Subject: Pocket cleaver for our fibre installers

Hello,

Our crews fit mechanical splices and field connectors in cabinets and stairwells. Bench cleavers are too big and too dear to give to every installer, so we want a handheld fibre optic cleaver that lives in a tool pouch. We would take 8,000 a year, at a cost to us of about 14 euro each.

It must take single fibres to IEC 60793-2: 0.125 mm glass with a 0.25 mm coating or a 0.9 mm tight buffer. Our connectors need 5 to 16 mm of bare glass. The installer should read that length on the tool in 1 mm steps, right to 0.5 mm. The end must be square within 3 degrees, and it must come out the same whether a careful or a heavy hand does the work. Loose glass is a hazard, so the offcut has to stay held until the installer removes it.

The tool is held in one hand while the other lays in the fibre. No control should need more than 15 N, but people will squeeze with 60 N, and that must not damage it. With nothing pressed, the blade should rest at least 8 mm above the fibre.

At rest it should fit a pouch pocket of 140 x 25 x 40 mm and weigh no more than 75 g. It will see damp, dust and sweaty hands. A blade should last 5,000 cleaves. We want to change the blade, and whatever the fibre lies on, ourselves with ordinary small drivers and keys.

Please tell us which of these points you can show on paper and which need trials.

Regards,
Field Tools Purchasing

## Design

## What the fibre and the hand ask for

Glass breaks flat when a small nick is pulled open by bending. The tool therefore has four jobs: hold the glass, nick it lightly, bend it, and keep the offcut.

The nick needs a few tenths of a newton. The hand may give 60 N, about 200 times as much, so the finger must never set the nick's force. The 60 N also has to go into solid metal and not into whatever supports the fibre.

## Layout: a stapler over a springy ruler

| Choice | Option | Result |
|---|---|---|
| Scoring | Carriage crossing the fibre | A 15 mm carriage with a 12 mm stroke is 27 mm wide, over the 25 mm limit |
| | **Head that swings down** | Fits 20 mm, one pivot |
| Bending | Hinged plate | Needs its own pin and return spring |
| | **Leaf spring** | Support, bend and return in one strip |
| Pivots | One pin each for clamp and head | A second pin, two more clips, more reaming |
| | **One shared pin** | The head straddles the clamp lever |
| Blade | Fixed, depth set by a stop | An error at the stop is four times as large at the edge |
| | **Sprung in the head** | The spring alone sets the force |

The fixed blade fails on numbers. The edge is 31 mm ahead of the pivot, and the stop force acts 7.7 mm from it. An error of 0.05 mm at the stop becomes 0.2 mm at the edge, more than the glass's whole diameter.

From the tip, the order is scale, blade, clamp, pivot, thumb pad. The clamp grips the bare glass behind the blade, so it keeps the offcut. The price is a longer strip: the clamp pad ends 17.6 mm behind the edge, so a 16 mm cleave needs about 34 mm of bare glass.

## Bending the glass without setting the leaf

The leaf overhangs the base by 51.5 mm. The scale's zero lies 2.5 mm beyond the base's edge, where the leaf bends. At 45 degrees, the stress in the strip is angle x E x thickness / arm. With a finger 30 mm out, 0.15 mm phosphor bronze sees 0.785 x 110,000 x 0.15 / 30 = 430 MPa. Spring-temper strip takes about 700 MPa. A 0.3 mm strip would see 860 MPa and stay bent. So would the 0.15 mm strip with the finger nearer than 18.5 mm, so the leaf needs a rest that limits the bend there too. Its fatigue life has yet to be worked out.

The leaf has no stop at 45 degrees, so a hard push ruins it.

A 1 mm rubber facing on the leaf carries the guides and scale. Its groove is 0.2 mm deep and 0.7 mm wide at the top, so a 0.9 mm buffer centres on its flanks and a 0.25 mm coating stands 0.05 mm proud for the finger. The groove runs out before the blade, which meets the glass over flat rubber. Ticks run from 2 to 20 mm. Oblong screw holes shift the leaf 0.4 mm either way to set the zero.

## A nick that ignores the finger

The carbide blade sits in a brass holder that slides in the head. With the head down, its free edge would stand 0.25 mm below the facing. It therefore reaches the glass even if the leaf sags by 0.3 mm, and then gives way, with 1.5 mm of lift available.

The blade spring has 0.2 mm wire, a 2.8 mm mean diameter and 7 working turns. Its rate is 70,000 x 0.2⁴ / (8 x 2.8³ x 7) = 0.09 N/mm. Pressed from 8.2 to 4.9 mm it gives 0.30 N. Glass on the facing lifts the blade 0.375 mm, which makes 0.33 N. One turn of the M6 x 0.5 top screw trims 0.05 N.

The holder's 3.46 mm square shank has 0.04 mm of play in a 3.5 mm way, so the edge can turn about 0.7 degrees.

## Where 60 N goes

Two spurs under the head's pivot land on a rib between the base's cheeks. With 60 N at the head's front edge, the stop carries 60 x 36.7 / 7.7, or about 290 N. On about 5.3 mm² of face that is 55 MPa. At the spurs' roots, 290 x 4.4 / 12.5 mm³ gives 102 MPa, against about 160 MPa yield for A380. One spur bearing alone would see 204 MPa, so the pair must be matched to the rib, or thickened, before release. The pin sees about 113 MPa in bending.

On the lever, a peg meets a post inside the clamp spring. A thumb with 60 N at the tail's end puts 60 x 38.4 / 27 = 85 N on the post, about 8 MPa on its 3.8 mm top.

## Grip and finger forces

The clamp spring gives 4 N shut and 8 N open. The grip is 4 x 27 / 15.3 = 7 N, spread by two rubber pads. Opening fully takes 8 x 27 / 23 = 9.4 N with the thumb on the first rib, and less further back. The lever turns 15 degrees and lifts the pad by at least 3.8 mm.

The head spring stands on the lever's nose, so pressing the head also tightens the clamp. It gives 11 N with the head down, or about 5 N at the finger. At rest it holds the head 17 degrees up against the lever's back.

## Materials and processes at 8,000 a year

Milling the three bodies would take perhaps half an hour, which at 1 euro a minute is twice the whole cost aim. Die casting wins. Zinc is 2.4 times as dense as aluminium: the castings are about 40 g of an estimated 50 g, so zinc would take the tool past 100 g.

| Piece | Material | Process and what it asks |
|---|---|---|
| Base, lever, head | Aluminium A380, painted | Die-cast, pivots reamed in jigs; draft of at least 1 degree, clip recesses open upward |
| Leaf | Phosphor bronze | Pierced and blanked; length along the rolling direction |
| Facing | NBR | Moulded onto the primed leaf; no undercuts |
| Pads | NBR | Cut from 1 mm sheet |
| Blade holder | Brass C360 | Turned; shank and slit milled in one set-up |
| Pivot pin | Stainless 303 | Turned, grooved, ground |
| Top screw | Stainless 303 | Turned and threaded, slot milled |
| Springs | Stainless 304 wire | Coiled |

Bought parts are the ground carbide blade, two M1.6 x 3 leaf screws, an M2 x 2.5 set screw and two DIN 6799 clips. The screws and clips are stainless: a black steel set screw would rust in sweaty hands, and it must come loose at every blade change.

## Putting it together

1. Mould the facing on the leaf, bond in the lower pad, and screw the leaf to the base.
2. Stand the clamp spring over its post. Bond the upper pad to the lever and lower the lever on.
3. Bond the blade in its holder. Drop holder and blade spring into the head from above, then fit the top screw and set screw.
4. Stand the head spring in the lever's nose and lower the head over it.
5. Squeeze the stack, push the pin through and fit the clips.
6. Trim the blade force on a gauge and lock it.

## Check against the brief

| Target | Verdict |
|---|---|
| 140 x 25 x 40 mm at rest | Met: 124 x 20 x 36 mm, width over the pin |
| 75 g | Met by estimate: about 50 g, with 60 g allowed in the specification; to be weighed |
| Both fibre types | Guides fit both; to be tested |
| 5 to 16 mm in 1 mm steps | Ticks cover 2 to 20 mm; numerals aren't in the model yet and must be added |
| Length right to 0.5 mm | Edge lands 0.1 mm from zero before setting; to be tested |
| Square within 3 degrees | To be tested |
| Same end for any hand | Spring sets the force; ends to be tested |
| Offcut held | Held by the clamp at 7 N; to be tested |
| 15 N on controls | Met: 9.4 N thumb, about 5 N finger over the blade |
| Held in one hand | Thumb and finger work lever and head; reach to be tested |
| 60 N squeeze | Head and lever: calculated stresses are below yield only if both spurs bear; to be matched, then tested. Leaf: missed, as 60 N on it goes far past 45 degrees and kinks it |
| Blade 8 mm clear | Met: over 10 mm at rest |
| 5,000 cleaves | Carbide chosen for this; to be tested |
| Damp, dust, sweat | Paint, stainless and bronze, but bare stop faces; to be tested |
| Blade and leaf changed by user | Blade: two screws, changed with its holder, but not met while resetting its force takes a gauge. Leaf: two screws, but the head's arm half covers them, so the driver must tilt; to be tested, and the arm notched if it can't reach |
| 14 euro | Not costed; casting, one pin and the one-piece leaf serve it |

Weak spots still open:
- The spurs are only 1.1 mm thick at their tips, so casting fill and porosity there need proving.
- One groove serves both fibres, so the glass leaves a 0.25 mm coating slightly below the flat rubber and a 0.9 mm buffer slightly above it. If trials show uneven nicks, each fibre needs its own facing.
- If the thumb slips off the open lever, the head swings on. I estimate that its spring catches it just short of the fibre; this needs a test, and a stiffer spring if it fails.
- The offcut has to be picked out with tweezers, gripped before the clamp opens. The buyer must say whether that will do.
- The blade force should be checked again after a blade change. The top screw needs a depth mark that replaces the gauge.

Open points:
- The model below still has no rest under the leaf. I won't release the tool until it has one that reaches under the finger and still fits the 40 mm pocket, the leaf survives 60 N on it, and trials show that the glass breaks at the smaller bend this allows.

design.py (build123d, millimetres) builds the pieces and their assembly, and ends with product, the parts list, where each made piece names the folder of its shop programs. Its other words: bodies: what moves as one, the first standing still; joins: how the copies of a body hold; joints: a tree, each at 0 in the pose drawn; flexible: thin and springy; stops: copies that meet at the end of a range; springs: their two ends; order: each copy with the way it comes from, and how far; show: about six seconds of the product at work; stands: false if it is held, hung or bolted down; limbs: a latch, tab or flap that bends as part of its piece; yearly: how many are made in a year; spec: the ratings, loads, sizes and flows of such a product.

FILE: design.py
"""Handheld leaf-spring fibre cleaver: a sprung clamp and a head with a sprung blade on one pin, over a ruled leaf."""
from math import cos, radians, sin, tan

from build123d import *


# Die castings
draft_out, draft_in, draft_low, draft_hollow, draft_seat = 1, 2, 3, 4, 5
edge_r, corner_r = 0.5, 0.8

# Base: x = 0 at the pivot, z = 0 at the flat of its underside
base_front, base_rear, base_w, shelf_z = -28.5, 44, 18, 3.8
heel_x, heel_drop, rest_tilt = 24, 2, 1.55  # it lies on the front edge and the heel
cheek_front, cheek_knee, cheek_top, cheek_gap, cove_r = -6, 6, 26, 12, 4
recess_w, recess_z, recess_span = 8, 12.2, 16.2
heel_wall = 2.8  # the heel is cored from below
pivot_z, pivot_d = 17.3, 3
post_d, post_top = 4.6, 11.5  # guides the clamp spring and stops the lever
stop_top, stop_t = 10, 2  # a rib between the cheeks, which stops the head

# Clamp lever: origin on the pivot
lever_swing, lever_r, draft_neck = 15, 0.4, 1.5
nose_x, nose_top, nose_w, nose_slope = -17.8, -3.8, 8.4, 25
jaw_x, jaw_l, jaw_w, jaw_top = -15.3, 4.8, 8.2, -8.6
neck_x, neck_low, neck_w, neck_top, belly_front, belly_z = -9.3, -7.5, 8.6, 3.9, -4, -5.4
tail_w, tail_top, tail_knee, tail_end, tail_t, tail_slope = 12, 6.1, 22.3, 38.4, 4.8, 20
rib_count, rib_pitch, rib_r, rib_depth = 13, 1.25, 0.5, 0.3
lever_wall, hollow_rear = 2, 21  # cored from below

# Head: origin on the pivot, arm level
head_lift, head_swing = 17, 19.5
head_front, head_rear, head_w = -36.7, 6.9, 12.3
arm_top, arm_bottom = 8.4, -3
block_rear, block_top, block_bottom = -27.4, 8.8, -9.6  # with the head down, the block clears a 0.9 mm buffer in the groove
foot_l, foot_sole, foot_w, foot_gap = 3.8, 3, 2.4, 0.3  # the feet stay foot_gap over the free leaf
# two spurs between the cheeks end the stroke on the base's rib, so that a hard press doesn't kink the leaf
spur_z, spur_root, spur_tip, spur_slope = -10.5, 5, 2, 13
lug_r, lug_l, channel_front, channel_w, roof_z = 4.5, 5, -26.2, 8.8, 6.6
blade_x, set_screw_z = -31.4, 3
counterbore_d, counterbore_depth = 6.1, 1.2
tap_depth, core_stock = 5.5, 0.2
way_w, way_pilot_d = 3.5, 3.6  # the square way holds the edge on its spot and square to the fibre

# Blade and holder: the blade spring alone sets the score, however hard the head is pressed
blade_w, blade_t, blade_h, blade_angle = 3.4, 1, 4.5, 36
blade_reach, blade_lift = 0.25, 1.5  # the edge follows a drooping leaf so far below the facing, and can give way so far
holder_d, holder_l, holder_chamfer = 5, 9.2, 0.3
shank_w, shank_l, slit_w, slit_depth = way_w - 0.04, 4.8, 1.2, 2.8
pocket_d, pocket_depth = 3.2, 3.4

# Leaf and facing: x as for the base, z = 0 on the shelf
leaf_tip, leaf_w, leaf_t, leaf_chamfer, leaf_r, leaf_swing = -80, 17.6, 0.15, 3, 0.4, 45
shoulder_x, tongue_end, tongue_w = -19.2, -4, 11.7  # the cheeks square the leaf by its tongue
facing_t, tip_l, tip_h, tip_gap, tip_r = 1, 3.6, 2.1, 4.6, 0.3
guide_x, guide_l, guide_w, guide_h, guide_gap = -24.7, 2, 5, 1.5, 1.5
# IEC 60793-2 fibre, 0.125 mm glass: the groove centres a 0.9 mm buffer, and a 0.25 mm coating stands proud of it for the finger
groove_w, groove_depth, notch_w, groove_ramp = 0.7, 0.2, 0.3, 15
scale_zero, scale_marks = -31, range(2, 21)
tick_y, tick_short, tick_long, tick_w, tick_depth = 1, 1.8, 3.5, 0.4, 0.15
leaf_screws = [(-24, -6), (-24, 6)]
leaf_hole_d, facing_hole_d, leaf_shift = 1.8, 3.4, 0.6  # oblong both ways, to set the scale's zero under the blade
pad_t, pad_r, pad_play = 1, 0.5, 0.1
lower_pad_x, lower_pad_l, lower_pad_w = -14.2, 9.8, 4.6
upper_pad_l, upper_pad_w = 4, 4  # narrower than the facing's window, so that it bears on the lower pad only

# Pin, grooved for DIN 6799 size 2.3
pin_d, pin_l, pin_chamfer = 2.96, 20, 0.4
pin_groove_d, pin_groove_w, pin_groove_y = 2.3, 0.7, 8.3
clip_d, clip_t, clip_mouth = 6, 0.6, 1.95

# Springs: places and seats from the pivot
clamp_spring_x, clamp_spring_d, clamp_wire, clamp_spring_top = 27, 7, 0.65, 4.8
head_spring_x, head_spring_d, head_wire, head_spring_foot, head_spring_top = -13.8, 4.6, 0.6, -6.8, 9.2
blade_spring_d, blade_wire = 3, 0.2
spring_play, peg_l = 0.2, 2.2

# Screws
leaf_thread, leaf_pitch, leaf_screw_l, leaf_head_d, leaf_head_h = 1.6, 0.35, 3, 3.2, 1.3
top_screw_l, top_head_d, top_head_h, top_head_r, top_slot_w, top_slot_depth = 7.5, 5.4, 1.1, 0.8, 1.2, 0.8
top_thread, top_pitch, top_nose_d, top_nose_l = 6, 0.5, 5, 3.5  # a turn either way trims the blade spring; the set screw locks its nose
set_thread, set_pitch, set_screw_l, set_mouth_d = 2, 0.4, 2.5, 2.4


def rise(run, angle):
    return run * tan(radians(angle))


def head_face(z):
    """The point (x, z) on the head's front face at height z."""
    return head_front + rise(z - block_bottom, draft_out), z


def spur_back(z):
    """The point (x, z) on the head's stop face at height z."""
    return head_rear + rise(z, spur_slope), z


leaf_top = leaf_t + facing_t
fibre_z = shelf_z + leaf_top - pivot_z
jaw_z = fibre_z + pad_t
tail_high = tail_top + rise(tail_end - tail_knee, tail_slope)
belly_rear = tail_end - (tail_high - tail_t - belly_z) / rise(1, tail_slope)
# the dies of lever and head part along their undersides
lever_underside = [(nose_x, jaw_top), (2 * jaw_x - nose_x, jaw_top), (neck_x, neck_low), (belly_front, belly_z), (belly_rear, belly_z),
                   (tail_end, tail_high - tail_t)]
head_underside = [(head_front, block_bottom, edge_r), (block_rear, block_bottom, edge_r),
                  (block_rear + rise(arm_bottom - block_bottom, draft_low), arm_bottom, edge_r),
                  (-lug_l, arm_bottom), (-lug_l / 2, -lug_r), spur_back(-lug_r), spur_back(0)]
clamp_spring_l = pivot_z + clamp_spring_top - shelf_z
head_spring_l = head_spring_top - head_spring_foot
set_screw_x = head_face(set_screw_z)[0]
head_dip = head_swing - head_lift
edge_z = (fibre_z - blade_reach - blade_x * sin(radians(head_dip))) / cos(radians(head_dip))
holder_z = edge_z + blade_h - slit_depth
bore_d, bore_floor = top_thread - top_pitch, holder_z + shank_l
top_screw_z = holder_z + holder_l + blade_lift
blade_spring_l = pocket_depth + blade_lift
blade_spring_foot = top_screw_z - blade_spring_l


def side_view(profile):
    """An outline through corners (x, z) or (x, z, radius)."""
    with BuildSketch(Plane.XZ) as outline:
        Polygon(*[p[:2] for p in profile], align=None)
        for x, y, radius in [p for p in profile if len(p) == 3]:
            fillet(outline.vertices().sort_by_distance((x, y, 0))[0], radius)
    return outline.sketch


def slab(profile, width, z, draft, r=0, rounded=lambda normal: normal.Z > 0):
    """A side profile, `width` wide at height z, whose flanks lean in upward by `draft`.
    Their edges get the radius r along the faces that `rounded` picks."""
    reach = 40
    low, high = width / 2 + rise(reach, draft), width / 2 - rise(reach, draft)
    with BuildPart() as body:
        extrude(side_view(profile), amount=reach, both=True)
        with BuildSketch(Plane.YZ):
            Polygon((-low, z - reach), (low, z - reach), (high, z + reach), (-high, z + reach), align=None)
        extrude(amount=2 * reach, both=True, mode=Mode.INTERSECT)
        if r:
            flanks = body.faces().filter_by(lambda face: abs(face.normal_at().Y) > 0.9)
            picked = (body.faces() - flanks).filter_by(lambda face: rounded(face.normal_at()))
            fillet([edge for edge in picked.edges() if edge in flanks.edges()], r)
    return body.part


def make_base(machined=True):
    # the cheeks' profile runs on below the shelf and is cut off there
    cove_x, cove_z, sunk_z = cheek_front - rise(cheek_top - shelf_z, draft_out), shelf_z - 0.2, shelf_z - 2
    sunk_x = cheek_knee + (base_rear - edge_r - cheek_knee) * (cheek_top - sunk_z) / (cheek_top - shelf_z)
    cheeks = [(cove_x - 2 * cove_r, sunk_z), (sunk_x, sunk_z), (cheek_knee, cheek_top, corner_r), (cheek_front, cheek_top, corner_r),
              (cove_x, cove_z, cove_r), (cove_x - 2 * cove_r, cove_z)]
    floor = [(base_front, shelf_z), (base_front + 0.2, 0, corner_r), (heel_x, 0, 10), (base_rear - 0.3, -heel_drop, 1.2), (base_rear, shelf_z)]
    hollow_front, hollow_end, hollow_top = clamp_spring_x - clamp_spring_d, base_rear - heel_wall, shelf_z - heel_wall
    hollow = [(hollow_front - 1, -2 * heel_drop), (hollow_end + 0.5, -2 * heel_drop), (hollow_end - 0.5, hollow_top, corner_r), (hollow_front, hollow_top, corner_r)]
    # the rib's face lies flat on the spurs with the head down
    spur = (Pos(0, 0, pivot_z) * Rot(0, -head_dip, 0) * Pos(spur_back(spur_z)[0], 0, spur_z)).position
    stop_foot, stop_crest = (spur.X + rise(z - spur.Z, spur_slope - head_dip) for z in (shelf_z, stop_top))
    stop_back = stop_crest + stop_t + rise(stop_top - shelf_z, draft_seat)
    stop = [(stop_back + 1, sunk_z), (stop_back + 1, shelf_z), (stop_back, shelf_z, corner_r), (stop_crest + stop_t, stop_top, edge_r),
            (stop_crest, stop_top, edge_r), (stop_foot, shelf_z, corner_r), (stop_foot - 1, shelf_z), (stop_foot - 1, sunk_z)]
    with BuildPart() as base:
        add(slab(cheeks, base_w, shelf_z, draft_out, edge_r))
        split(bisect_by=Plane.XY.offset(shelf_z))
        # the room between the cheeks, with a radius at their roots behind the leaf
        for end, r in ((tongue_end + 1, 0), (base_rear + 1, edge_r)):
            room = [(base_front, shelf_z), (end, shelf_z), (end, cheek_top + 1), (base_front, cheek_top + 1)]
            add(slab(room, cheek_gap, shelf_z, -draft_in, r, lambda normal: normal.Z < -0.9), mode=Mode.SUBTRACT)
        # a recess for each clip, open upward
        with BuildSketch(*[Plane(Rot(0, 0, turn) * Pos(0, -recess_span / 2, recess_z) * Rot(90 - draft_out, 0, 0)) for turn in (0, 180)]) as recess:
            Trapezoid(recess_w + 2 * rise(cheek_top, draft_out), cheek_top, 90 + draft_out, align=(Align.CENTER, Align.MIN))
            fillet(recess.vertices().group_by(Axis.Y)[0], recess_w / 2)
        extrude(amount=2, mode=Mode.SUBTRACT)
        add(slab(floor, base_w, shelf_z, -draft_low, edge_r, lambda normal: normal.Z < 0))
        add(slab(hollow, base_w - 2 * heel_wall, 0, 2 * draft_seat, edge_r), mode=Mode.SUBTRACT)
        extrude(side_view(stop), amount=cheek_gap / 2 + 1, both=True)
        with BuildSketch(Plane.XY.offset(shelf_z)):
            with Locations((clamp_spring_x, 0)):
                Circle(post_d / 2)
        extrude(amount=post_top - shelf_z, taper=draft_low)
        fillet(base.edges(Select.LAST).filter_by(GeomType.CIRCLE).sort_by(Axis.Z)[0], edge_r)
        if machined:
            with Locations(Pos(0, 0, pivot_z) * Rot(90, 0, 0)):
                Hole(pivot_d / 2)
            with Locations(*leaf_screws):
                Hole(leaf_thread / 2)
    return base.part


def make_lever(machined=True):
    under = lambda x: (x, belly_z + rise(x - belly_rear, tail_slope))
    back = lambda x: (x, nose_top + rise(x - nose_x, nose_slope))
    heel = (Rot(0, head_lift, 0) * Pos(head_rear, 0, 0)).position
    shoulder = lambda z: (heel.X + rise(z - heel.Z, head_lift - draft_out), z)  # the raised head rests on it
    crest_x = nose_x + (neck_top - nose_top) / rise(1, nose_slope)
    root_x, neck_end = shoulder(belly_z)[0], shoulder(tail_top)[0]
    nose = [*lever_underside[:4], back(belly_front), (*back(nose_x + 0.15), edge_r)]
    neck = [*lever_underside[2:5], under(neck_end), (neck_end, neck_top), (crest_x, neck_top, lug_r), back(neck_x + 0.2)]
    tail = [under(root_x + 1), lever_underside[-1], (tail_end - 0.15, tail_high, edge_r), (tail_knee, tail_top), shoulder(tail_top), shoulder(0)]
    neck_hollow = [(neck_x + 1, jaw_top), (neck_end + 4, jaw_top), (neck_end + 4, neck_top - lever_wall), (crest_x, neck_top - lever_wall, lug_r),
                   (neck_x + 1.5, back(neck_x + 1.5)[1] - lever_wall, 1)]
    tail_hollow = [(neck_end + 1, jaw_top), (hollow_rear + 0.8, jaw_top), (hollow_rear, tail_top - lever_wall, 1), (neck_end + 1.8, tail_top - lever_wall, 1)]
    with BuildPart() as peg:  # its end lands flat on the base's post
        with BuildSketch(Plane.XY.offset(clamp_spring_top)):
            with Locations((clamp_spring_x, 0)):
                Circle(clamp_spring_d / 2 - clamp_wire - spring_play)
        extrude(amount=-6, taper=draft_seat)
        split(bisect_by=Plane(Rot(0, -lever_swing, 0) * Pos(0, 0, post_top - pivot_z)))
    with BuildPart() as lever:
        # jaw, nose, neck and tail
        with BuildSketch(Plane.XY.offset(jaw_top)):
            with Locations((jaw_x, 0)):
                RectangleRounded(jaw_l, jaw_w, lever_r)
        extrude(amount=jaw_z - jaw_top, taper=draft_low)
        add(slab(nose, nose_w, jaw_top, draft_neck, lever_r))
        add(slab(neck, neck_w, neck_low, draft_neck))
        add(slab(tail, tail_w, 0, draft_out, lever_r, lambda normal: normal.Z > 0 and normal.X > -0.9))
        add(slab(neck_hollow, neck_w - 2 * lever_wall, belly_z, draft_hollow, corner_r), mode=Mode.SUBTRACT)
        add(slab(tail_hollow, tail_w - 2 * lever_wall, 0, draft_hollow, corner_r), mode=Mode.SUBTRACT)
        # thumb ribs
        with BuildSketch(Plane.XZ):
            with Locations(Pos(tail_knee, tail_top) * Rot(0, 0, tail_slope)):
                with Locations(*[((k + 0.5) * rib_pitch, rib_r - rib_depth) for k in range(rib_count)]):
                    Circle(rib_r)
        extrude(amount=tail_w, both=True, mode=Mode.SUBTRACT)
        # spring seats
        with BuildSketch(Plane.XY.offset(head_spring_foot)):
            with Locations((head_spring_x, 0)):
                Circle(head_spring_d / 2 + spring_play)
        extrude(amount=8, taper=-draft_seat, mode=Mode.SUBTRACT)
        with BuildSketch(Plane.XY.offset(clamp_spring_top)):
            with Locations((clamp_spring_x, 0)):
                Circle(clamp_spring_d / 2 + spring_play)
        extrude(amount=-6, taper=-draft_seat, mode=Mode.SUBTRACT)
        add(peg.part)
        if machined:
            with Locations(Rot(90, 0, 0)):
                Hole(pivot_d / 2)
    return lever.part


def make_head(machined=True):
    seat = Rot(0, -head_lift, 0) * Pos(head_spring_x, 0, head_spring_top)  # square to the spring at rest
    seat_front = (seat * Pos(-head_spring_d / 2 - corner_r, 0, 0)).position
    seat_end = seat_front.X + (roof_z - seat_front.Z) / rise(1, head_lift)
    block = [head_face(block_bottom), (block_rear, block_bottom), (block_rear, block_top), (*head_face(block_top), 1)]
    arm = [(block_rear - 1, block_bottom), (head_rear, block_bottom), (head_rear, 0), (head_rear - rise(arm_top, draft_out), arm_top), (block_rear - 1, arm_top)]
    channel = [(channel_front - 0.3, spur_z - 1), (head_rear + 2, spur_z - 1), (head_rear + 2, roof_z), (seat_end, roof_z, lug_r),
               (seat_front.X, seat_front.Z, edge_r), (seat_front.X - 2, roof_z, 1), (channel_front + 0.7, roof_z, 1)]
    foot = [(blade_x - foot_l / 2, block_bottom), (blade_x - foot_sole / 2, block_bottom - 2), (blade_x + foot_sole / 2, block_bottom - 2),
            (blade_x + foot_l / 2, block_bottom)]
    spur = [(spur_back(-lug_r)[0] - spur_root, -lug_r), (spur_back(spur_z)[0] - spur_tip, spur_z, edge_r), (*spur_back(spur_z), edge_r), spur_back(-lug_r)]
    facing = Plane(Rot(0, head_dip, 0) * Pos(0, 0, fibre_z))  # as it lies with the head down
    with BuildPart() as shell:  # block and arm, trimmed to their underside
        add(slab(block, head_w, block_bottom, draft_out, corner_r, lambda normal: normal.Z > 0 and normal.X < 0.5))
        add(slab(arm, head_w, block_bottom, draft_out, edge_r, lambda normal: normal.Z > 0.9))
        extrude(side_view([*head_underside, (head_rear, block_top + 1), head_face(block_top + 1)]), amount=head_w, both=True, mode=Mode.INTERSECT)
    with BuildPart() as head:
        # two feet beside the blade
        add(slab(foot, head_w, block_bottom, -draft_seat))
        add(slab(foot, head_w - 2 * foot_w, block_bottom, draft_seat), mode=Mode.SUBTRACT)
        split(bisect_by=facing.offset(foot_gap))
        add(shell.part)
        add(slab(spur, head_w - 2 * rise(-lug_r - block_bottom, draft_out), -lug_r, -draft_in))
        # the channel that straddles the lever, with the spring's seat and peg in its roof
        add(slab(channel, channel_w, 0, draft_in, edge_r), mode=Mode.SUBTRACT)
        with BuildSketch(Plane(seat)):
            Circle(head_spring_d / 2 - head_wire - spring_play / 2)
        extrude(amount=-peg_l, taper=head_lift + draft_seat)
        # the top screw's recess; the holder's bore and way are cored from both ends, then drilled, tapped and broached
        with BuildSketch(Plane.XY.offset(block_top - counterbore_depth)):
            with Locations((blade_x, 0)):
                Circle(counterbore_d / 2)
        extrude(amount=counterbore_depth, taper=-draft_seat, mode=Mode.SUBTRACT)
        for d, mouth, end, draft in ((bore_d, block_top - counterbore_depth, bore_floor + 0.5, draft_low), (way_w, block_bottom, bore_floor - 1, draft_seat)):
            with BuildSketch(Plane.XY.offset(mouth)):
                with Locations((blade_x, 0)):
                    Circle(d / 2 - core_stock)
            extrude(amount=end - mouth, taper=draft, mode=Mode.SUBTRACT)
        if machined:
            with Locations((blade_x, 0, block_top)):
                CounterBoreHole(bore_d / 2, top_thread / 2, tap_depth, block_top - bore_floor)
            with BuildSketch(Plane.XY.offset(block_bottom)):
                with Locations((blade_x, 0)):
                    Circle(way_pilot_d / 2)
                    Rectangle(way_w, way_w)
            extrude(amount=bore_floor - block_bottom, mode=Mode.SUBTRACT)
            with Locations(Pos(set_screw_x, 0, set_screw_z) * Rot(0, -90, 0)):
                CounterSinkHole(set_thread / 2, set_mouth_d / 2, blade_x - set_screw_x, 90)
            with Locations(Rot(90, 0, 0)):
                Hole(pivot_d / 2)
    return head.part


def make_blade_holder():
    with BuildPart() as holder:
        # a round body with the spring's pocket, on a square shank
        with BuildSketch(Plane.XY.offset(shank_l)):
            Circle(holder_d / 2)
        extrude(amount=holder_l - shank_l)
        chamfer(holder.edges().sort_by(Axis.Z)[-1], holder_chamfer)
        with Locations((0, 0, holder_l)):
            Hole(pocket_d / 2, pocket_depth)
        Box(shank_w, shank_w, shank_l, align=(Align.CENTER, Align.CENTER, Align.MIN))
        # the blade is bonded against the slit's floor and front wall
        with Locations((-blade_t / 2, 0)):
            Box(slit_w, shank_w, slit_depth, align=(Align.MIN, Align.CENTER, Align.MIN), mode=Mode.SUBTRACT)
    return holder.part


def make_blade():
    bevel = blade_t / 2 / rise(1, blade_angle / 2)
    with BuildPart() as blade:
        with BuildSketch(Plane.XZ):
            Polygon((0, 0), (blade_t / 2, bevel), (blade_t / 2, blade_h), (-blade_t / 2, blade_h), (-blade_t / 2, bevel), align=None)
        extrude(amount=blade_w / 2, both=True)
    return blade.part


leaf_half = [(leaf_tip, leaf_w / 2 - leaf_chamfer), (leaf_tip + leaf_chamfer, leaf_w / 2), (shoulder_x, leaf_w / 2), (shoulder_x, tongue_w / 2), (tongue_end, tongue_w / 2)]
leaf_corners = [(x, -y) for x, y in leaf_half] + leaf_half[::-1]


def leaf_plan(hole_d):
    with BuildSketch() as plan:
        Polygon(*leaf_corners, align=None)
        fillet(plan.vertices(), leaf_r)
        with Locations(*leaf_screws):
            SlotCenterToCenter(leaf_shift, hole_d, mode=Mode.SUBTRACT)
    return plan.sketch


def make_leaf():
    with BuildPart() as leaf:
        extrude(leaf_plan(leaf_hole_d), amount=leaf_t)
    return leaf.part

def make_facing():
    groove_end, groove_floor = scale_zero - scale_marks[0], leaf_top - groove_depth
    with BuildPart() as groove:  # from the tip to the first tick, where its floor runs out in a ramp
        with BuildSketch(Plane.YZ.offset(leaf_tip)):
            Polygon((-notch_w / 2, groove_floor), (notch_w / 2, groove_floor), (groove_w / 2, leaf_top), (-groove_w / 2, leaf_top), align=None)
        extrude(amount=scale_zero - leaf_tip)
        split(bisect_by=Plane(Pos(groove_end, 0, groove_floor) * Rot(0, -groove_ramp, 0)))
    with BuildPart() as facing:
        # sheet, with a raised bar at the tip
        extrude(leaf_plan(facing_hole_d).moved(Pos(0, 0, leaf_t)), amount=facing_t + tip_h)
        fillet(facing.faces().sort_by(Axis.Z)[-1].outer_wire().edges(), tip_r)
        with BuildSketch(Plane.XZ):
            Polygon((leaf_tip + tip_l, leaf_top), (0, leaf_top), (0, leaf_top + tip_h), (leaf_tip + tip_l - 0.3, leaf_top + tip_h), align=None)
        extrude(amount=leaf_w, both=True, mode=Mode.SUBTRACT)
        with BuildSketch(Plane.XY.offset(leaf_top)):
            with Locations((guide_x, 0)):
                RectangleRounded(guide_l, guide_w, leaf_r)
        extrude(amount=guide_h, taper=draft_seat)
        fillet(facing.edges(Select.LAST).group_by(Axis.Z)[-1], tip_r / 2)
        # vees that centre the fibre in the tip bar and the root guide
        for x, length, low, high, height in ((leaf_tip, tip_l, groove_w, tip_gap, tip_h), (guide_x, guide_l, notch_w, guide_gap, guide_h)):
            with BuildSketch(Plane.YZ.offset(x)):
                Polygon((-low / 2, leaf_top), (low / 2, leaf_top), (high / 2, leaf_top + height), (-high / 2, leaf_top + height), align=None)
            extrude(amount=length, both=True, mode=Mode.SUBTRACT)
        add(groove.part, mode=Mode.SUBTRACT)
        # scale of cleave lengths: every fourth tick is long, staggered on the two sides
        with BuildSketch(Plane.XY.offset(leaf_top)):
            for side, phase in ((-1, 2), (1, 0)):
                for mark in scale_marks:
                    length = tick_long if mark % 4 == phase else tick_short
                    with Locations((scale_zero - mark, side * (tick_y + length / 2))):
                        Rectangle(tick_w, length)
        extrude(amount=-tick_depth, mode=Mode.SUBTRACT)
        # window for the lower pad
        with BuildSketch(Plane.XY.offset(leaf_t)):
            with Locations((lower_pad_x, 0)):
                RectangleRounded(lower_pad_l + 2 * pad_play, lower_pad_w + 2 * pad_play, pad_r)
        extrude(amount=facing_t, mode=Mode.SUBTRACT)
    return facing.part

def pad(length, width):
    with BuildPart() as sheet:
        with BuildSketch():
            RectangleRounded(length, width, pad_r)
        extrude(amount=pad_t)
    return sheet.part


def make_lower_pad():
    return pad(lower_pad_l, lower_pad_w)


def make_upper_pad():
    return pad(upper_pad_l, upper_pad_w)


def make_pivot_pin():
    with BuildPart() as pin:
        Cylinder(pin_d / 2, pin_l)
        chamfer(pin.edges().filter_by(GeomType.CIRCLE), pin_chamfer)
        with BuildSketch(Plane.XZ):
            with Locations(*[(pin_groove_d / 2, side * (pin_groove_y + pin_groove_w / 2)) for side in (-1, 1)]):
                Rectangle(pin_d, pin_groove_w, align=(Align.MIN, Align.CENTER))
        revolve(axis=Axis.Z, mode=Mode.SUBTRACT)
    return pin.part


def coil(d, wire, length):
    """The room that a coil spring takes as fitted."""
    with BuildPart() as spring:
        with BuildSketch():
            Circle(d / 2)
            Circle(d / 2 - wire, mode=Mode.SUBTRACT)
        extrude(amount=length)
    return spring.part


def make_clamp_spring():
    return coil(clamp_spring_d, clamp_wire, clamp_spring_l)


def make_head_spring():
    return coil(head_spring_d, head_wire, head_spring_l)


def make_blade_spring():
    return coil(blade_spring_d, blade_wire, blade_spring_l)


def make_e_clip():
    with BuildPart() as clip:
        with BuildSketch():
            Circle(clip_d / 2)
            Circle(pin_groove_d / 2, mode=Mode.SUBTRACT)
            Polygon((0, -clip_mouth / 2), (1, -clip_mouth / 2), (3, -1.6), (3, 1.6), (1, clip_mouth / 2), (0, clip_mouth / 2), align=None, mode=Mode.SUBTRACT)
            for start in (95, 215):
                with BuildLine():
                    relief = CenterArc((0, 0), 1.4, start, 50)
                SlotArc(relief, 0.8, mode=Mode.SUBTRACT)
        extrude(amount=clip_t)
    return clip.part


def make_leaf_screw():
    with BuildPart() as screw:
        Cylinder(leaf_head_d / 2, leaf_head_h, align=(Align.CENTER, Align.CENTER, Align.MIN))
        fillet(screw.edges().sort_by(Axis.Z)[-1], leaf_head_h / 2)
        Cylinder(leaf_thread / 2, leaf_screw_l, align=(Align.CENTER, Align.CENTER, Align.MAX))
        # the cross recess as two slots
        with Locations(*[Pos(0, 0, leaf_head_h) * Rot(0, 0, turn) for turn in (0, 90)]):
            Box(1.7, 0.4, 0.8, align=(Align.CENTER, Align.CENTER, Align.MAX), mode=Mode.SUBTRACT)
    return screw.part


def make_top_screw():
    with BuildPart() as screw:
        with BuildSketch(Plane.XY.offset(top_nose_l)):
            Circle(top_thread / 2)
        extrude(amount=top_screw_l - top_head_h - top_nose_l)
        chamfer(screw.edges().filter_by(GeomType.CIRCLE), (top_thread - top_head_d) / 2)
        Cylinder(top_nose_d / 2, top_nose_l, align=(Align.CENTER, Align.CENTER, Align.MIN))
        with Locations((0, 0, top_screw_l)):
            Cylinder(top_head_d / 2, top_head_h, align=(Align.CENTER, Align.CENTER, Align.MAX))
            fillet(screw.edges().sort_by(Axis.Z)[-1], top_head_r)
            Box(top_head_d, top_slot_w, top_slot_depth, align=(Align.CENTER, Align.CENTER, Align.MAX), mode=Mode.SUBTRACT)
    return screw.part


def make_set_screw():
    with BuildPart() as screw:
        Cylinder(set_thread / 2, set_screw_l, align=(Align.CENTER, Align.CENTER, Align.MAX))
        chamfer(screw.edges().sort_by(Axis.Z)[0], 0.24)
        with BuildSketch():
            RegularPolygon(0.45, 6, major_radius=False)
        extrude(amount=-1, mode=Mode.SUBTRACT)
    return screw.part


on_base = Pos(base_front + 1, 0, 0) * Rot(0, -rest_tilt, 0) * Pos(-base_front - 1, 0, 0)
on_shelf = on_base * Pos(0, 0, shelf_z)
on_lever = on_base * Pos(0, 0, pivot_z)
on_head = on_lever * Rot(0, head_lift, 0)
on_blade = on_head * Pos(blade_x, 0, 0)

if __name__ == "__main__":
    assembly = Compound(children=[
        on_base * make_base(),  # Base-1
        on_shelf * make_leaf(),  # Leaf-1
        on_shelf * make_facing(),  # Facing-1
        on_shelf * Pos(lower_pad_x, 0, leaf_t) * make_lower_pad(),  # Lower pad-1
        *[on_shelf * Pos(x, y, leaf_t) * make_leaf_screw() for x, y in leaf_screws],  # Leaf screw
        on_shelf * Pos(clamp_spring_x, 0, 0) * make_clamp_spring(),  # Clamp spring-1
        on_lever * make_lever(),  # Lever-1
        on_lever * Pos(jaw_x, 0, fibre_z) * make_upper_pad(),  # Upper pad-1
        on_lever * Pos(head_spring_x, 0, head_spring_foot) * make_head_spring(),  # Head spring-1
        on_head * make_head(),  # Head-1
        on_blade * Pos(0, 0, holder_z) * make_blade_holder(),  # Blade holder-1
        on_blade * Pos(0, 0, edge_z) * make_blade(),  # Blade-1
        on_blade * Pos(0, 0, blade_spring_foot) * make_blade_spring(),  # Blade spring-1
        on_blade * Pos(0, 0, top_screw_z) * Rot(0, 0, 20) * make_top_screw(),  # Top screw-1
        on_blade * Pos(-top_nose_d / 2 - set_screw_l, 0, set_screw_z) * Rot(0, -90, 0) * make_set_screw(),  # Set screw-1
        on_lever * Rot(90, 0, 0) * make_pivot_pin(),  # Pivot pin-1
        *[on_lever * Rot(side * 90, 0, 0) * Pos(0, 0, pin_groove_y) * Rot(0, 0, -side * 90) * make_e_clip() for side in (1, -1)],  # E-clip
    ])


def at(place, x=0, y=0, z=0):
    return [round(v, 4) for v in (place * Pos(x, y, z)).position]


def way(place, x=0, y=0, z=0):
    return at(Location((0, 0, 0), place.orientation), x, y, z)


casting = {"material": "aluminium A380", "finish": "#26292d paint"}
spring_wire = {"material": "stainless steel 304", "finish": "stainless steel"}
pad_rubber = {"material": "rubber NBR", "finish": "dark grey rubber"}
overhang = {"box": [[leaf_tip - 1, -leaf_w, -1], [base_front - 0.5, leaf_w, 5]], "at": [base_front - 0.5, 0, leaf_t], "axis": [0, -1, 0], "range": [0, leaf_swing]}
up, head_up = way(on_base, z=1), way(on_head, z=1)

product = {
    "name": "Handheld fibre cleaver",
    "yearly": 8000,
    "pieces": {
        "Base": {"folder": "base", **casting},
        "Lever": {"folder": "lever", **casting},
        "Head": {"folder": "head", **casting,
                 "threads": [{"male": False, "d": top_thread, "pitch": top_pitch, "from": [blade_x, 0, block_top - counterbore_depth], "to": [blade_x, 0, block_top - tap_depth]}]},
        "Leaf": {"folder": "leaf", "material": "phosphor bronze", "finish": "phosphor bronze", "flexible": True},
        "Facing": {"folder": "facing", "material": "rubber NBR", "finish": "black rubber"},
        "Lower pad": {"folder": "lower_pad", **pad_rubber},
        "Upper pad": {"folder": "upper_pad", **pad_rubber},
        "Blade holder": {"folder": "blade_holder", "material": "brass C360", "finish": "brass"},
        "Pivot pin": {"folder": "pivot_pin", "material": "stainless steel 303", "finish": "stainless steel"},
        "Clamp spring": {"folder": "clamp_spring", **spring_wire},
        "Head spring": {"folder": "head_spring", **spring_wire},
        "Blade spring": {"folder": "blade_spring", **spring_wire},
        "Top screw": {"folder": "top_screw", "material": "stainless steel 303", "finish": "stainless steel",
                      "threads": [{"male": True, "d": top_thread, "pitch": top_pitch, "from": [0, 0, top_screw_l - top_head_h], "to": [0, 0, top_nose_l]}]},
        "Blade": {"bought": "tungsten carbide scribing blade 3.4 x 1 x 4.5, diamond ground to 36 degrees", "material": "tungsten carbide", "finish": "grey steel", "grams": 0.2},
        "Set screw": {"bought": "ISO4026 M2x2.5", "finish": "stainless steel"},
        "Leaf screw": {"bought": "ISO7045 M1.6x3", "finish": "stainless steel"},
        "E-clip": {"bought": "DIN6799 2.3", "finish": "stainless steel"},
    },
    "bodies": {
        "frame": ["Base-1"],  # with the leaf, and with the pin and its clips, although these are free to turn
        "lever": ["Lever-1", "Upper pad-1"],
        "head": ["Head-1", "Top screw-1", "Set screw-1"],
        "holder": ["Blade holder-1", "Blade-1"],
    },
    "joins": [
        ["Facing-1", "Leaf-1", "overmould"],
        ["Lower pad-1", "Leaf-1", "glue"],
        ["Upper pad-1", "Lever-1", "glue"],
        ["Blade-1", "Blade holder-1", "glue"],
    ],
    "joints": [
        {"name": "clamp", "type": "hinge", "on": "frame", "moves": "lever", "at": at(on_lever), "axis": [0, 1, 0], "range": [0, lever_swing]},
        {"name": "score", "type": "hinge", "on": "lever", "moves": "head", "at": at(on_lever), "axis": [0, -1, 0], "range": [0, head_swing]},
        {"name": "blade", "type": "slide", "on": "head", "moves": "holder", "at": at(on_blade, z=bore_floor), "axis": head_up, "range": [0, blade_lift]},
    ],
    "limbs": [
        {"name": "leaf", "of": "Leaf-1", **overhang},
        {"name": "facing", "of": "Facing-1", **overhang},
    ],
    "stops": [
        {"joint": "clamp", "at": 0, "between": ["Upper pad-1", "Lower pad-1"]},
        {"joint": "clamp", "at": lever_swing, "between": ["Lever-1", "Base-1"]},
        {"joint": "score", "at": 0, "between": ["Head-1", "Lever-1"]},
        {"joint": "score", "at": head_swing, "between": ["Head-1", "Base-1"]},
        {"joint": "blade", "at": 0, "between": ["Blade holder-1", "Head-1"]},
        {"joint": "blade", "at": blade_lift, "between": ["Blade holder-1", "Top screw-1"]},
    ],
    "springs": [
        {"copy": "Clamp spring-1", "from": ["frame", at(on_shelf, clamp_spring_x)], "to": ["lever", at(on_lever, clamp_spring_x, 0, clamp_spring_top)]},
        {"copy": "Head spring-1", "from": ["lever", at(on_lever, head_spring_x, 0, head_spring_foot)], "to": ["head", at(on_lever, head_spring_x, 0, head_spring_top)]},
        {"copy": "Blade spring-1", "from": ["holder", at(on_blade, z=blade_spring_foot)], "to": ["head", at(on_blade, z=top_screw_z)]},
    ],
    "order": [
        {"put": ["Base-1"]},
        {"group": "leaf", "steps": [{"put": ["Leaf-1"]}, {"put": ["Facing-1"], "from": up, "travel": 10}, {"put": ["Lower pad-1"], "from": up, "travel": 10}]},
        {"put": ["@leaf"], "from": up, "travel": 30},
        {"put": ["Leaf screw-1", "Leaf screw-2"], "from": up, "travel": 10},
        {"put": ["Clamp spring-1"], "from": up, "travel": 25},
        {"group": "lever", "steps": [{"put": ["Lever-1"]}, {"put": ["Upper pad-1"], "from": way(on_base, z=-1), "travel": 10}]},
        {"put": ["@lever"], "from": up, "travel": 30},
        {"put": ["Head spring-1"], "from": up, "travel": 20},
        {"group": "holder", "steps": [{"put": ["Blade holder-1"]}, {"put": ["Blade-1"], "from": way(on_head, z=-1), "travel": 10}]},
        {"group": "head", "steps": [
            {"put": ["Head-1"]},
            {"put": ["@holder"], "from": head_up, "travel": 22},
            {"put": ["Blade spring-1"], "from": head_up, "travel": 15},
            {"put": ["Top screw-1"], "from": head_up, "travel": 10},
            {"put": ["Set screw-1"], "from": way(on_head, x=-1), "travel": 6}]},
        {"put": ["@head"], "from": up, "travel": 30},
        {"put": ["Pivot pin-1"], "from": [0, -1, 0], "travel": 22},
        {"put": ["E-clip-1", "E-clip-2"], "from": up, "travel": 15},
    ],
    "show": [
        {"move": {"clamp": lever_swing}, "seconds": 1},
        {"move": {"clamp": 0}, "seconds": 1},
        {"move": {"score": head_swing, "blade": blade_reach}, "seconds": 1},
        {"move": {"score": 0, "blade": 0}, "seconds": 0.8},
        {"move": {"leaf": leaf_swing, "facing": leaf_swing}, "seconds": 1.2},
        {"move": {"leaf": 0, "facing": 0}, "seconds": 1},
    ],
    "stands": False,  # it is worked in the hand, and lies on its base between cleaves
    "spec": {"size": [124, 20, 40], "grams": 60, "watts": 0, "mates": [],
             "loads": [{"joint": "clamp", "newtons": 60}, {"joint": "score", "newtons": 60}]},
}
